Subject: Drum gear couplings for our mill and conveyor drives

Hello,

We build heavy drives and need a drum gear shaft coupling to join motor and gearbox. We expect to fit 2,000 a year. The machines stand on steel frames that settle, so the shafts never stay in line.

Both shafts are 55 mm, tolerance r6, with their ends set 10 mm apart. Each has a square-ended key, 16 x 10 to DIN 6885, running 125 mm back from the shaft end. Each shaft is clear for 210 mm from its end. Our fixed guard leaves a bore of 230 mm around the coupling. Please stay under 38 kg complete, as it is fitted by hand with a small hoist.

The peak torque is 1.8 kN m, service factor included, in both directions, at up to 1,500 rpm. The coupling has to accept either 2.5 degrees between the shafts or 1.3 mm of parallel offset. In either case each shaft may also move 2 mm either way along its axis.

We plan later drives with thicker shafts. For those we want to change only the bores and keep everything else, so the rest of the coupling should carry 7 kN m. How the thicker shafts are held can be settled then.

The drives stand in dust, mill scale and splashed water, at -15 to 70 °C. Lubricant must stay in and dirt must stay out. Our fitters renew the lubricant twice a year and won't take the coupling apart for that. Once a year they inspect the working surfaces, and for this neither machine may be moved off its base. A worn part on a shaft must be removable without cutting it.

Please send us your proposal with the limits you see.

Regards,
Drive engineering

---

**What the shafts ask for**

1. **Loads.** The 55 mm bore must pass 1.8 kN m. Everything outside the bore must carry 7 kN m, which the teeth miss at full tilt; I rate it at 8 kN m with the shafts near alignment.

2. **Movement.** With shafts at an angle, two meshes share it, so 2.5° is 1.25° each. I design for 1.5° a mesh and 2.5 mm of float either way, both at once.

**Two meshes and a split sleeve**

3. **Two toothed hubs, not one.** With one hub rigid, a single mesh takes angle but no offset. With two, the sleeves tilt between them, and the offset is the mesh spacing times tan 1.5°. The meshes stand 60 mm apart. With both hubs 2 mm inward, 56 x 0.0262 = 1.47 mm. A spacing of 50 mm would give only 1.2 mm and miss the target.

4. **Two bolted sleeves, not one long one.** The lips that hold the grease are 142.5 mm in bore and can't pass teeth 154.92 mm across. A one-piece sleeve would need loose end covers with joints of their own. Split at the middle, each sleeve slides back along its hub. The spigot sleeve moves 45 mm to bare the teeth. Its lip then ends 99 mm along the hub, whose cylinder runs to 111 mm.

5. **A stepped outside.** The flange is 204 mm across and 14 mm thick, and the barrel behind it is 170 mm. A plain 204 mm barrel would add about 3.5 kg a sleeve and take the rated 33.1 kg to about 40 kg, over the limit.

**Teeth that tilt without binding**

6. **Size.** All four rings have 60 teeth of module 2.5, on a 150 mm pitch circle. At 8 kN m the mean tooth load is 8,000,000 / 75 / 60 = 1.8 kN. At full tilt I assume 4.5 times that on the worst tooth, 8 kN.

7. **Barrelled flanks.** A straight tooth 20 mm wide needs 20 x tan 1.5° = 0.52 mm of backlash to tilt, and then bears on its ends. Flanks crowned to a 200 mm radius need 2 x 200 x (1 - cos 1.5°) = 0.14 mm. They bear 200 x sin 1.5° = 5.2 mm from the middle, clear of the end chamfers. Backlash is 0.6 mm, half taken from each ring.

8. **Centring on a sphere.** The hub's tips lie on a sphere of 154.92 h6 and run in sleeve roots of 155 H8, with 0.08 to 0.17 mm of play. The sleeve's flanks stand back over the last 0.5 mm of depth, so the edges of the tips run free.

9. **Room along the axis.** The hub's teeth end 40 mm from the joint. Float adds 2.5 mm and full tilt 2.0 mm, making 44.5 mm. The lip starts at 45 mm. Between the hubs, the 10 mm gap loses 5 mm to float and 3.6 mm to tilt at the rims, so 1.4 mm remains.

**Torque across the flange**

10. **Fitted bolts, not friction.** Twelve M8 bolts at 18 N m clamp with about 11 kN each. At a friction of 0.15 on a 95 mm radius they hold about 1.9 kN m, far below 7. So twelve 9 mm shanks work in shear: 8,000,000 / 95 / 12 = 7.0 kN each, or 111 N/mm². The shank is 25 mm long and reaches 11 mm past the joint.

11. **Register.** A 164.96 h7 spigot in a 165 H7 recess holds the sleeves in line while the bolts go in.

**Keeping grease in at full tilt**

12. **Hub seals.** The seal turns with the hub and only has to follow its tilt, so I use a thick O-ring, without a sprung lip. A 7 mm O-ring in a 151.5 mm groove is squeezed 1.25 mm, or 18%, on the 140 mm hub. With both hubs inward and the sleeves drifted to one lip, the other seal lies 30 mm from the middle of its mesh. Full tilt then takes away 30 x sin 1.5° = 0.79 mm. About 0.4 mm remains after tip play, and 0.25 mm if the cord is 0.15 mm thin. The rubber's lasting set must still come off that; if nothing is left, the groove must be made smaller across.

13. **Flange seal and ports.** A 2.65 mm O-ring round the spigot sits in a seat 2 mm deep, squeezed 25%. Two opposite M8x1 ports in the spigot sleeve's flange let grease in at one and air out at the other.

**Hold on the shaft**

14. **Shrunk and keyed.** A 55 H7 bore on r6 is 0.011 to 0.060 mm tight, so no set screw is needed. The hub is 122 mm long to use the key. On 3.9 mm of keyway flank, 1.8 kN m gives 65.5 kN / (3.9 x 122) = 138 N/mm². That spreads the load evenly, but handbooks count only about 1.3 diameters of length, or 71.5 mm, which gives 235 N/mm². I limit this bore to 2.1 kN m, 160 N/mm² if spread evenly; this limit too awaits the key's full sum.

15. **Removal.** Two M8 puller holes in each hub's inner face draw the warmed hub off.

**Making**

- **Material.** Hubs and sleeves are 42CrMo4, bought tempered to 30 HRC. The teeth slide to and fro every turn, so they are nitrided. Case hardening would distort them more and call for ground flanks, inside the sleeves too. Nitriding moves the steel so little that the flanks stay as cut.
- **Hubs (4,000 a year).** Turned from 160 mm bar. A forging would save at most about 4 kg of chips a hub, but needs dies and its own tempering, so I take bar; this choice is not costed. The keyway is broached and the teeth are hobbed. The tooth roots, at 143.75 mm, lie above the 140 mm body, so the hob runs out freely. Bore, tip sphere and seal land are ground in one holding, to run true to each other.
- **Sleeves (2,000 of each).** Turned from rolled rings, with the inner teeth shaped. A 4 mm relief behind the teeth lets the cutter run out before the lip. Spigot or recess, tooth bore and seal groove come from one chucking.
- **Bolt holes.** Drilled and reamed once through each clamped pair of sleeves, which then stay together.
- **Bought.** Twelve GB/T 27 M8x40 fitted bolts, twelve DIN 7980 spring washers, twelve M8 nuts, two 140 x 7 and one 165 x 2.65 NBR O-rings, two DIN 906 plugs.

**Fitting on the drive**

1. Put the greased hub seals in the lips and slide each sleeve onto its shaft, behind the hub's place. This takes 122 + 64 = 186 mm of the 210 mm.
2. Fit the keys with sealing compound, or grease escapes along the keyways.
3. Warm the hubs to about 160 °C. The bore grows about 0.09 mm, against 0.060 mm of interference at most. Push them on and let them cool before the seals touch them.
4. Set the 10 mm gap and align the machines.
5. Draw the sleeves over the hubs. The 134 mm nose leads the seal on.
6. Slip the flange seal through the gap between the hubs and round the spigot, close the joint and tighten the bolts crosswise.
7. Pump in grease until it leaves the other port. Fit the plugs and the guard.

**Check against the brief**

| Target | Verdict |
|---|---|
| 1.8 kN m through 55 mm shafts | Key: not shown, 138 N/mm² spread evenly but 235 on the length that handbooks count. Before release it must be worked out to DIN 6892, with reversals and your shaft and key steels; if it fails, the bore needs a tighter fit, to share the torque by friction. Teeth at full tilt: to be tested; estimated root stress at 2.1 kN m is about 530 N/mm² |
| 7 kN m outside the bores | Bolts met: 97 N/mm² in shear and about 175 from tightening combine to about 240, against a yield of 640. Teeth **missed** at full misalignment: I estimate a lasting load only up to about 0.75° a mesh, to be tested. Before release, hubs and sleeves need tooth rings larger across and wider, to be worked out, at a cost in weight, room in the guard and squeeze on the hub seals, so 38 kg, 230 mm and sealing must then be checked again; or can your 7 kN m drives be held within 1.5° between shafts, or 56 x tan 0.75° = 0.7 mm of offset? The model still has the present, smaller tooth rings. |
| 2.5° between shafts | Met, 3° |
| 1.3 mm offset | Met, 1.47 mm with both hubs 2 mm inward |
| 2 mm float either way | Met, 2.5 mm at full tilt |
| 1,500 rpm | Strength met: the rim runs at 16 m/s, about 2 N/mm². Vibration to be tested, as it is not balanced |
| 230 mm guard | Met, 205 mm over the nut corners |
| 38 kg | Met, 33.1 kg |
| -15 to 70 °C, dust and water | Rated -20 to 80 °C; sealing to be tested. Bolts, washers and nuts are bare steel, so their rust protection must still be chosen |
| Grease and inspection in place | Inspection of the hubs' teeth met, by sliding sleeves; the sleeves' own teeth can be seen only from their ends, which is to be tested. Grease goes in by the ports; how much old grease they flush from behind the teeth is to be tested |
| Removal from the shaft | To be tested: the two M8 holes can draw a hub only once it is warmed, and a machine must be moved to make room for its 122 mm |

**Trade-offs I accept**

- At 1,500 rpm and 1.5° the teeth slide at up to 0.31 m/s. Align the machines to a fraction of the limit for steady running; wear at full tilt is to be tested.
- Sleeves can't be swapped singly, because their holes are reamed as a pair.
- The bolts stand out, so the coupling runs only under its guard.

design.py (build123d, millimetres) builds the pieces and their assembly, and ends with product, the parts list, where each made piece names the folder of its shop programs. Its other words: bodies: what moves as one, the first standing still; joints: a tree, each at 0 in the pose drawn; stops: copies that meet at the end of a range; order: each copy with the way it comes from, and how far; show: about six seconds of the product at work; stands: false if it is held, hung or bolted down; mounted: what a wall, door or bench holds; spins: how it spins; part_of: the larger machine; yearly: how many are made in a year; spec: the ratings, loads, sizes and flows of such a product; tolerances: datums, sizes and fits that matter, by piece.

FILE: design.py
"""Drum gear coupling: two hubs with crowned teeth float in two bolted sleeves with inner teeth."""

from math import acos, cos, degrees, pi, radians, sqrt, tan

from build123d import *


EDGE, BREAK, DEBURR, CORNER_R = 1, 0.5, 0.3, 0.5  # chamfers, and the radius of shoulders
TILT, FLOAT = 1.5, 2.5  # of each hub in its sleeve, both at once: degrees, and mm either way
SWING = 2.5  # room for the ends of the hub's teeth, which move 2.0 along the axis at full tilt

# Teeth
MODULE, TEETH, PRESSURE_ANGLE = 2.5, 60, 20  # in all four rings
MESH_Z, TOOTH_W = 30, 20  # flange joint to the middle of each hub's teeth, and their width: narrow, to float and tilt at once
BACKLASH = 0.6  # room to tilt, half off the hub's teeth and half off the sleeve's
CROWN_R = 200  # barrel of the hub's flanks: at full tilt they bear about 5 from their middle
HUB_ROOT_R, SLEEVE_ROOT_R = 0.5, 0.3
ROOT_RELIEF = 0.5  # the sleeve's flanks stand back over this depth, so that the edges of the hub's tips run free
PITCH_D = MODULE * TEETH
HUB_ROOT_D = PITCH_D - 2.5 * MODULE  # the roots run straight under the crown
SLEEVE_TIP_D = PITCH_D - 1.6 * MODULE
CENTRING_D = PITCH_D + 2 * MODULE  # H8: the sleeve's roots, which ride on the hub's tips
BALL_D = CENTRING_D - 0.08  # h6: the hub's tips lie on this sphere, with 0.08 to 0.17 of play
BALL_W = TOOTH_W - 2 * EDGE  # between the chamfers that lead the teeth into mesh
BALL_END_D = sqrt(BALL_D**2 - BALL_W**2)

# Hub: z = 0 is its inner face
HUB_D, HUB_L, HUB_GAP = 140, 122, 10
NOSE_L, NOSE_ANGLE, NOSE_R = 11, 15, 1  # long chamfer that leads the seal on, rounded into the face
BORE_D, BORE_CHAMFER = 55, 1.5  # H7, shrunk on a shaft end 55 r6: 0.011 to 0.060 tight
KEY_W, KEY_DEPTH, KEY_R = 16, 4.3, 0.4  # DIN 6885 keyway, JS9, for a key 16 x 10; sealed with compound on the shaft, or grease would pass
PULLER_CIRCLE, PULLER_DEPTH = 122, 18  # two holes in the inner face, to draw the warmed hub off its shaft once the sleeve is slid back
PULLER_D, PULLER_DRILL, PULLER_THREAD = 8, 6.8, 14  # tapped M8
NOSE_D = HUB_D - 2 * NOSE_L * tan(radians(NOSE_ANGLE))
RING_Z = MESH_Z - HUB_GAP / 2
RING_FROM, RING_TO = RING_Z - TOOTH_W / 2, RING_Z + TOOTH_W / 2

# Sleeves: z = 0 is the flange joint
FLANGE_D, FLANGE_T = 204, 14
SLEEVE_D, SLEEVE_L, SLEEVE_CHAMFER, CAVITY_D = 170, 59, 1.5, 156
BOLTS, BOLT_CIRCLE, HOLE_D = 12, 190, 9  # reamed H8 for fitted bolts, which are tightened to 18 N m
LIP_D = HUB_D + 2.5  # room for the hub to tilt
LIP_Z = MESH_Z + TOOTH_W / 2 + FLOAT + SWING  # the lip stops the hub's teeth
STOP_T = 2.5  # the lip's wall between those teeth and the seal
TEETH_FROM, TEETH_LEAD = 10, 2  # the inner teeth start with a lead-in
RELIEF_W = 4  # the tooth cutters run out before the lip
SEAL_CORD = 7  # ISO 3601 O-ring 140 x 7
GROOVE_D, GROOVE_W = 151.5, 9.5  # H8: the seal is squeezed 18%, to stay on the tilted hub wherever the sleeves float
SEAL_Z = LIP_Z + STOP_T + GROOVE_W / 2
LAND_TO = SEAL_Z + GROOVE_W / 2 + HUB_GAP / 2  # on the hub: it is hard and ground as far as the seal can travel
SPIGOT_D, SPIGOT_L, SPIGOT_PLAY, RECESS_L = 165, 5, 0.04, 5.5
JOINT_CORD = 2.65  # ISO 3601 O-ring 165 x 2.65, round the spigot
SEAT_D, SEAT_L = 172, 2  # squeezes it by 25%
PORT_ANGLE, PORT_Z = 135, FLANGE_T / 2  # two opposite grease ports between the bolts
PORT_THREAD, PORT_DEPTH = 11, 14  # M8x1 for DIN 906 plugs
PASSAGE_D, PASSAGE_L = 4, (FLANGE_D - CAVITY_D) / 2 + 1

# Bought parts
BOLT_D, BOLT_PITCH, BOLT_L = 8, 1.25, 40  # GB/T 27 fitted bolt
SHANK_D, SHANK_L = HOLE_D - 0.02, 25  # the middle of 9 h9
POINT_D, POINT_L = 5.5, 1.5
HEX_AF, HEAD_H, NUT_H, HEX_TURN = 13, 5, 6.8, 45
WASHER_D, WASHER_BORE, WASHER_T, WASHER_SPLIT = 12.7, 8.1, 2, 0.5  # DIN 7980, pressed flat
PLUG_D, PLUG_PITCH, PLUG_L, PLUG_KEY, PLUG_SUNK = 8, 1, 8, 4, 0.5

AXIS_Z = BOLT_CIRCLE / 2 + HEX_AF / sqrt(3) * cos(radians(60 - HEX_TURN))  # the corner of a nut is lowest
BASE = (Align.CENTER, Align.CENTER, Align.MIN)
TOP = (Align.CENTER, Align.CENTER, Align.MAX)


def polar(r, angle):
    return Vector(r, 0).rotate(Axis.Z, angle)


def half_tooth(r, thinned):
    """Half the angle that an involute tooth spans at radius r."""
    pressure = radians(PRESSURE_ANGLE)
    here = acos(PITCH_D / 2 * cos(pressure) / r)
    return degrees((pi * MODULE / 2 - thinned) / PITCH_D + tan(pressure) - pressure - tan(here) + here)


def drilled(d, depth):
    """A blind hole from z = 0 down, with the point of a 118 degree drill."""
    with BuildPart() as hole:
        with BuildSketch(Plane.XZ):
            Polygon((0, 0), (0, -depth - d / 2 / tan(radians(118 / 2))), (d / 2, -depth), (d / 2, 0), align=None)
        revolve(axis=Axis.Z)
    return hole.part


def hub_gap(z):
    """The gap between two hub teeth, z from their middle; it widens toward their ends."""
    thinned = BACKLASH / 2 + z**2 / CROWN_R
    flank = [(r, 180 / TEETH - half_tooth(r, thinned)) for r in (HUB_ROOT_D / 2, PITCH_D / 2, BALL_D / 2 + 1)]
    left, right = ([polar(r, side * angle) for r, angle in flank] for side in (1, -1))
    with BuildSketch(Plane.XY.offset(RING_Z + z)) as gap:
        with BuildLine():
            ThreePointArc(*left)
            Line(left[-1], right[-1])
            ThreePointArc(*right)
            Line(right[0], left[0])
        make_face()
        fillet(gap.vertices().sort_by(Axis.X)[:2], HUB_ROOT_R)
    return gap.sketch.face()


def inner_teeth():
    """The room between the sleeve's teeth: a gear with thickened teeth."""
    flank = [(r, half_tooth(r, -BACKLASH / 2)) for r in (SLEEVE_TIP_D / 2 - 0.5, PITCH_D / 2, CENTRING_D / 2 - ROOT_RELIEF)]
    left, right = ([polar(r, side * angle) for r, angle in flank] for side in (1, -1))
    corners = [(sqrt(CENTRING_D**2 / 4 - end.Y**2), end.Y) for end in (left[-1], right[-1])]
    with BuildSketch() as gap:
        with BuildLine():
            ThreePointArc(*left)
            Line(left[-1], corners[0])
            RadiusArc(*corners, CENTRING_D / 2)
            Line(corners[1], right[-1])
            ThreePointArc(*right)
            Line(right[0], left[0])
        make_face()
        fillet(gap.vertices().sort_by(Axis.X)[-2:], SLEEVE_ROOT_R)
    with BuildSketch() as gear:
        Circle(SLEEVE_TIP_D / 2 - 0.2)
        with PolarLocations(0, TEETH):
            add(gap.sketch)
    return gear.sketch


def keyway():
    with BuildSketch() as slot:
        with Locations(((BORE_D / 2 + KEY_DEPTH) / 2, 0)):
            RectangleRounded(BORE_D / 2 + KEY_DEPTH, KEY_W, KEY_R)
    return slot.sketch


def puller_places():
    """On the hub's inner face, z pointing outward."""
    return [Pos(Y=side * PULLER_CIRCLE / 2) * Rot(X=180) for side in (1, -1)]


def bolt_places():
    """On the back of the flange, z pointing outward."""
    return [Pos(Z=FLANGE_T) * place for place in PolarLocations(BOLT_CIRCLE / 2, BOLTS)]


def port_places():
    """On the flange's rim, z pointing outward."""
    return [Rot(Z=PORT_ANGLE + side) * Pos(FLANGE_D / 2, 0, PORT_Z) * Rot(Y=90) for side in (0, 180)]


def make_hub():
    half, ends = TOOTH_W / 2, BALL_END_D / 2 - EDGE
    with BuildPart() as gap:
        loft([hub_gap(z) for z in (-half - 0.5, 0, half + 0.5)])
    with BuildPart() as hub:
        Cylinder(HUB_D / 2, HUB_L, align=BASE)
        chamfer(hub.edges().sort_by(Axis.Z)[0], EDGE)
        chamfer(hub.edges().sort_by(Axis.Z)[-1], (HUB_D - NOSE_D) / 2, NOSE_L, reference=hub.faces().sort_by(Axis.Z)[-1])
        fillet(hub.edges().sort_by(Axis.Z)[-1], NOSE_R)
        with BuildSketch(Plane.XZ):  # tooth ring
            with BuildLine():
                tips = ThreePointArc((BALL_END_D / 2, RING_FROM + EDGE), (BALL_D / 2, RING_Z), (BALL_END_D / 2, RING_TO - EDGE))
                Polyline(tips @ 1, (ends, RING_TO), (0, RING_TO), (0, RING_FROM), (ends, RING_FROM), tips @ 0)
            make_face()
        revolve(axis=Axis.Z)
        fillet(hub.edges(Select.NEW).filter_by(GeomType.CIRCLE), CORNER_R)
        Hole(BORE_D / 2)
        chamfer(hub.edges(Select.LAST).filter_by(GeomType.CIRCLE), BORE_CHAMFER)
        extrude(keyway(), amount=HUB_L, mode=Mode.SUBTRACT)
        with Locations(*puller_places()):
            Cylinder(PULLER_D / 2, PULLER_THREAD, align=TOP, mode=Mode.SUBTRACT)
            add(drilled(PULLER_DRILL, PULLER_DEPTH), mode=Mode.SUBTRACT)
        with PolarLocations(0, TEETH, start_angle=180 / TEETH):
            add(gap.part, mode=Mode.SUBTRACT)
    return hub.part


def sleeve(joint):
    """What both sleeves share; joint is the section from the flange's face to the cavity."""
    rim, wall, cavity, tip, lip, groove = (d / 2 for d in (FLANGE_D, SLEEVE_D, CAVITY_D, SLEEVE_TIP_D, LIP_D, GROOVE_D))
    relief, seal_from, seal_to = LIP_Z - RELIEF_W, SEAL_Z - GROOVE_W / 2, SEAL_Z + GROOVE_W / 2
    band = [(cavity, TEETH_FROM), (tip, TEETH_FROM + TEETH_LEAD), (tip, relief), (cavity, relief), (cavity, LIP_Z)]
    grooved_lip = [(lip + BREAK, LIP_Z), (lip, LIP_Z + BREAK), (lip, seal_from - DEBURR), (lip + DEBURR, seal_from), (groove, seal_from),
                   (groove, seal_to), (lip + DEBURR, seal_to), (lip, seal_to + DEBURR), (lip, SLEEVE_L - BREAK), (lip + BREAK, SLEEVE_L)]
    outside = [(wall - SLEEVE_CHAMFER, SLEEVE_L), (wall, SLEEVE_L - SLEEVE_CHAMFER), (wall, FLANGE_T),
               (rim - BREAK, FLANGE_T), (rim, FLANGE_T - BREAK), (rim, DEBURR), (rim - DEBURR, 0)]
    with BuildPart() as body:
        with BuildSketch(Plane.XZ) as section:
            Polygon(*joint, *band, *grooved_lip, *outside, align=None)
            fillet(section.vertices().sort_by_distance((wall, FLANGE_T))[0], CORNER_R)
        revolve(axis=Axis.Z)
        extrude(inner_teeth(), amount=relief, dir=(0, 0, 1), mode=Mode.SUBTRACT)
        with Locations(*bolt_places()):
            Hole(HOLE_D / 2)
    return body.part


def make_spigot_sleeve():
    spigot = (SPIGOT_D - SPIGOT_PLAY) / 2
    with BuildPart() as part:
        add(sleeve([(spigot, 0), (spigot, BREAK - SPIGOT_L), (spigot - BREAK, -SPIGOT_L), (CAVITY_D / 2, -SPIGOT_L)]))
        with Locations(*port_places()):
            Cylinder(PLUG_D / 2, PORT_THREAD, align=TOP, mode=Mode.SUBTRACT)
            add(drilled(PLUG_D - PLUG_PITCH, PORT_DEPTH), mode=Mode.SUBTRACT)
            Cylinder(PASSAGE_D / 2, PASSAGE_L, align=TOP, mode=Mode.SUBTRACT)
    return part.part


def make_recess_sleeve():
    recess = SPIGOT_D / 2
    seat = [(SEAT_D / 2, 0), (SEAT_D / 2, SEAT_L), (recess + DEBURR, SEAT_L)]
    with BuildPart() as part:
        add(sleeve([*seat, (recess, SEAT_L + DEBURR), (recess, RECESS_L), (CAVITY_D / 2, RECESS_L)]))
        with Locations(*bolt_places()):  # sunk for the radius under the bolt's head
            CounterSinkHole(HOLE_D / 2, HOLE_D / 2 + BREAK, counter_sink_angle=90)
    return part.part


def hexagon(height):
    """A head or nut, its corners chamfered at 30 degrees."""
    flat, beyond = HEX_AF / 2 - 0.2, 1.5
    drop = beyond * tan(radians(30))
    with BuildPart() as part:
        with BuildSketch(Plane.XZ):
            Polygon((0, 0), (flat, 0), (flat + beyond, drop), (flat + beyond, height - drop), (flat, height), (0, height), align=None)
        revolve(axis=Axis.Z)
        with BuildSketch():
            RegularPolygon(HEX_AF / 2, 6, major_radius=False)
        extrude(amount=height, mode=Mode.INTERSECT)
    return part.part


def make_bolt():
    with BuildPart() as bolt:
        add(hexagon(HEAD_H))
        for d, length in ((SHANK_D, SHANK_L), (BOLT_D, BOLT_L - POINT_L), (POINT_D, BOLT_L)):
            Cylinder(d / 2, length, align=TOP)
            chamfer(bolt.edges().sort_by(Axis.Z)[0], 0.4)
    return bolt.part


def make_nut():
    with BuildPart() as nut:
        add(hexagon(NUT_H))
        Hole(BOLT_D / 2)
    return nut.part


def make_washer():
    with BuildPart() as washer:
        Cylinder(WASHER_D / 2, WASHER_T, align=BASE)
        Hole(WASHER_BORE / 2)
        with Locations(Location((WASHER_D / 2, 0, WASHER_T / 2), (30, 0, 0))):  # slanting split
            Box(WASHER_D / 2, WASHER_SPLIT, 4 * WASHER_T, mode=Mode.SUBTRACT)
    return washer.part


def make_plug():
    with BuildPart() as plug:
        Cylinder(PLUG_D / 2, PLUG_L, align=TOP)  # the thread tapers 1:16 about this diameter
        chamfer(plug.edges().filter_by(GeomType.CIRCLE), 0.6 * PLUG_PITCH)
        with BuildSketch():
            RegularPolygon(PLUG_KEY / 2, 6, major_radius=False)
        extrude(amount=-PLUG_L / 2, mode=Mode.SUBTRACT)
    return plug.part


def make_o_ring(bore, cord):
    with BuildPart() as ring:
        Torus((bore + cord) / 2, cord / 2)  # at its free size, into the faces that squeeze it
    return ring.part


if __name__ == "__main__":
    hub, bolt, nut, washer, plug = make_hub(), make_bolt(), make_nut(), make_washer(), make_plug()
    hub_seal = make_o_ring(HUB_D, SEAL_CORD)
    near, far = (Plane((0, 0, AXIS_Z), x_dir=(0, -1, 0), z_dir=(way, 0, 0)).location for way in (-1, 1))
    holes = [near * place * Rot(Z=HEX_TURN) for place in PolarLocations(BOLT_CIRCLE / 2, BOLTS, rotate=False)]
    assembly = Compound(children=[
        near * make_spigot_sleeve(),  # Spigot sleeve-1
        far * make_recess_sleeve(),  # Recess sleeve-1
        *[side * Pos(Z=HUB_GAP / 2) * hub for side in (near, far)],  # Hub
        *[side * Pos(Z=SEAL_Z) * hub_seal for side in (near, far)],  # Hub seal
        far * Pos(Z=SEAT_L / 2) * make_o_ring(SPIGOT_D, JOINT_CORD),  # Flange seal-1
        *[hole * Pos(Z=-FLANGE_T) * Rot(X=180) * bolt for hole in holes],  # Fitted bolt
        *[hole * Pos(Z=FLANGE_T) * Rot(Z=HEX_TURN) * washer for hole in holes],  # Spring washer
        *[hole * Pos(Z=FLANGE_T + WASHER_T) * nut for hole in holes],  # Nut
        *[near * port * Pos(Z=-PLUG_SUNK) * plug for port in port_places()],  # Grease plug
    ])

TORQUE = 8000e3  # N mm, the rating of teeth and flange, which are the same for all bores of this size
KEY_TORQUE = 2100e3  # N mm, the most that a coupling with this bore may pass: 160 N/mm2 on its keys
TOOTH_FORCE = 4.5 * TORQUE / (PITCH_D / 2) / TEETH  # at full tilt the worst tooth bears 4.5 times the mean
STEEL = {"material": "alloy steel 42CrMo4", "finish": "steel"}  # bought quenched and tempered to 30 HRC
BOLT_SET, WASHER_SET, NUT_SET = ([f"{name}-{k + 1}" for k in range(BOLTS)] for name in ("Fitted bolt", "Spring washer", "Nut"))
MESH = {"type": "turn-slide", "axis": [-1, 0, 0], "about": [0, 1, 0], "range": {"turn": [-TILT, TILT], "slide": [-FLOAT - SWING, HUB_GAP]}}


def sleeve_tolerances(register, fit):
    """Datums are the joint face and the spigot or recess."""
    groove_wall = (LIP_D + GROOVE_D) / 4
    return {"general": "ISO 2768-mK", "datums": [[*polar(BOLT_CIRCLE / 2, 180 / BOLTS)], register], "features": [
        {"at": register, "size": fit},
        {"at": [CENTRING_D / 2, 0, MESH_Z], "size": "H8", "position": 0.04},
        {"at": [SLEEVE_TIP_D / 2, 0, LIP_Z], "place": 0.1},
        {"at": [GROOVE_D / 2, 0, SEAL_Z], "size": "H8", "position": 0.04, "ra": 1.6},
        *[{"at": [groove_wall, 0, SEAL_Z + side * GROOVE_W / 2], "place": 0.1} for side in (1, -1)],
        *[{"at": [*(Pos(Z=-FLANGE_T / 2) * place).position], "size": "H8", "position": 0.2} for place in bolt_places()]]}


product = {
    "name": "Drum gear coupling",
    "yearly": 2000,
    "part_of": "heavy drive, between motor and gearbox",
    "stands": False,
    "mounted": ["Hub-1", "Hub-2"],  # each is keyed on its machine's shaft; greased on site, it runs under that machine's guard
    "pieces": {
        "Hub": {"folder": "hub", **STEEL},
        "Spigot sleeve": {"folder": "spigot_sleeve", **STEEL},
        "Recess sleeve": {"folder": "recess_sleeve", **STEEL},
        "Hub seal": {"bought": f"ORING {HUB_D}x{SEAL_CORD}", "material": "rubber NBR"},
        "Flange seal": {"bought": f"ORING {SPIGOT_D}x{JOINT_CORD}", "material": "rubber NBR"},
        "Fitted bolt": {"bought": "fitted hexagon bolt GB/T 27 M8x40, shank 9 h9, class 8.8", "material": "bolt steel 23MnB4", "finish": "steel", "grams": 23,
                        "threads": [{"male": True, "d": BOLT_D, "pitch": BOLT_PITCH, "from": [0, 0, -SHANK_L], "to": [0, 0, POINT_L - BOLT_L]}]},
        "Spring washer": {"bought": "spring lock washer M8, DIN 7980, square section, 8.1 x 12.7 x 2", "material": "spring steel", "finish": "steel", "grams": 1},
        "Nut": {"bought": "ISO4032 M8", "finish": "steel"},
        "Grease plug": {"bought": "taper screw plug DIN906 M8x1, steel, hexagon socket 4", "material": "mild steel S235", "finish": "blackened steel", "grams": 2.5,
                        "threads": [{"male": True, "d": PLUG_D, "pitch": PLUG_PITCH, "taper": "1:16", "from": [0, 0, 0], "to": [0, 0, -PLUG_L]}]},
    },
    "bodies": {
        "driving hub": ["Hub-1"],
        "sleeves": ["Spigot sleeve-1", "Recess sleeve-1", "Hub seal-1", "Hub seal-2", "Flange seal-1", "Grease plug-1", "Grease plug-2", *BOLT_SET, *WASHER_SET, *NUT_SET],
        "driven hub": ["Hub-2"],
    },
    "joints": [
        {"name": "near mesh", "on": "driving hub", "moves": "sleeves", "at": [-MESH_Z, 0, AXIS_Z], **MESH},
        {"name": "far mesh", "on": "sleeves", "moves": "driven hub", "at": [MESH_Z, 0, AXIS_Z], **MESH},
    ],
    "stops": [
        {"joint": "near mesh.slide", "at": -FLOAT - SWING, "between": ["Spigot sleeve-1", "Hub-1"]},
        {"joint": "near mesh.slide", "at": HUB_GAP, "between": ["Hub-2", "Hub-1"]},
        {"joint": "far mesh.slide", "at": -FLOAT - SWING, "between": ["Hub-2", "Recess sleeve-1"]},
        {"joint": "far mesh.slide", "at": HUB_GAP, "between": ["Hub-2", "Hub-1"]},
    ],
    "spins": {"axis": [1, 0, 0], "at": [0, 0, AXIS_Z]},  # it is turned by the motor's shaft, in the machines' bearings
    # As built at the works; the hub seals are folded into their grooves, not pushed straight in
    "order": [
        {"put": ["Spigot sleeve-1"]},
        {"put": ["Hub seal-1"], "from": [-1, 0, 0], "travel": 20},
        {"put": ["Hub-1"], "from": [1, 0, 0], "travel": 140},
        {"put": ["Flange seal-1"], "from": [1, 0, 0], "travel": 20},
        {"group": "far half", "steps": [
            {"put": ["Recess sleeve-1"]},
            {"put": ["Hub seal-2"], "from": [1, 0, 0], "travel": 20},
            {"put": ["Hub-2"], "from": [-1, 0, 0], "travel": 140}]},
        {"put": ["@far half"], "from": [1, 0, 0], "travel": 20},
        {"put": BOLT_SET, "from": [1, 0, 0], "travel": 50},
        {"put": WASHER_SET, "from": [-1, 0, 0], "travel": 20},
        {"put": NUT_SET, "from": [-1, 0, 0], "travel": 20},
        {"put": ["Grease plug-1"], "from": [0, 1, 1], "travel": 15},
        {"put": ["Grease plug-2"], "from": [0, -1, -1], "travel": 15},
    ],
    "show": [
        {"move": {"near mesh.turn": TILT, "far mesh.turn": TILT}, "seconds": 0.7},  # shafts at an angle
        {"move": {"near mesh.turn": -TILT}, "seconds": 0.7},  # shafts offset
        {"move": {"near mesh.slide": -FLOAT, "far mesh.slide": -FLOAT}, "seconds": 0.5},  # end float, at full tilt
        {"move": {"near mesh.slide": FLOAT, "far mesh.slide": FLOAT}, "seconds": 0.7},
        {"move": {"near mesh.turn": 0, "far mesh.turn": 0, "near mesh.slide": 0, "far mesh.slide": 0}, "seconds": 0.6},
        {"move": {"spin": 720}, "seconds": 3, "steady": True},
    ],
    "tolerances": {
        "Hub": {"general": "ISO 2768-mK", "datums": [[0, -PULLER_CIRCLE / 3, 0], [-BORE_D / 2, 0, HUB_L / 2]], "features": [
            {"at": [-BORE_D / 2, 0, HUB_L / 2], "size": "H7", "ra": 0.8},
            {"at": [BALL_D / 2, 0, RING_Z], "size": "h6", "position": 0.02},
            {"at": [HUB_D / 2, 0, SEAL_Z - HUB_GAP / 2], "size": "h7", "position": 0.02, "ra": 0.4},
            {"at": [SLEEVE_TIP_D / 2, 0, RING_TO], "place": 0.1},
            *[{"at": [BORE_D / 2 + KEY_DEPTH / 2, side * KEY_W / 2, HUB_L / 2], "place": 0.01} for side in (1, -1)],  # JS9 on the keyway's width
            {"at": [BORE_D / 2 + KEY_DEPTH, 0, HUB_L / 2], "place": 0.1}]},
        "Spigot sleeve": sleeve_tolerances([(SPIGOT_D - SPIGOT_PLAY) / 2, 0, -SPIGOT_L / 2], "h7"),
        "Recess sleeve": sleeve_tolerances([SPIGOT_D / 2, 0, (SEAT_L + RECESS_L) / 2], "H7"),
        "together": [["Spigot sleeve", "Recess sleeve"]],  # drilled and reamed once, as a clamped pair, and kept as a pair
    },
    "spec": {
        "size": [2 * HUB_L + HUB_GAP, 2 * AXIS_Z, 2 * AXIS_Z], "grams": 33100, "rpm": 4000, "celsius": [-20, 80],
        "newton_metres": {"teeth and flange": TORQUE / 1000, f"through the keyed bores {BORE_D}": KEY_TORQUE / 1000},
        "loads": [
            {"on": "Hub-1", "newtons": KEY_TORQUE / (BORE_D / 2), "way": [0, 0, 1], "at": [-(HUB_GAP + HUB_L) / 2, -(BORE_D + KEY_DEPTH) / 2, AXIS_Z + KEY_W / 2]},
            {"on": "Fitted bolt-1", "newtons": TORQUE / (BOLT_CIRCLE / 2) / BOLTS, "way": [0, 0, 1], "at": [0, -BOLT_CIRCLE / 2, AXIS_Z]},
            {"on": "Hub-1", "newtons": TOOTH_FORCE, "way": [0, 0, 1], "at": [-MESH_Z, -PITCH_D / 2, AXIS_Z]},
            {"on": "Recess sleeve-1", "newtons": TOOTH_FORCE, "way": [0, 0, 1], "at": [MESH_Z, -PITCH_D / 2, AXIS_Z + pi * MODULE / 2]},
        ],
        "mates": [[name, f"keyed hub {BORE_D}", [way * (HUB_L + HUB_GAP / 2), 0, AXIS_Z], [way, 0, 0]] for name, way in (("Hub-1", -1), ("Hub-2", 1))],
    },
}
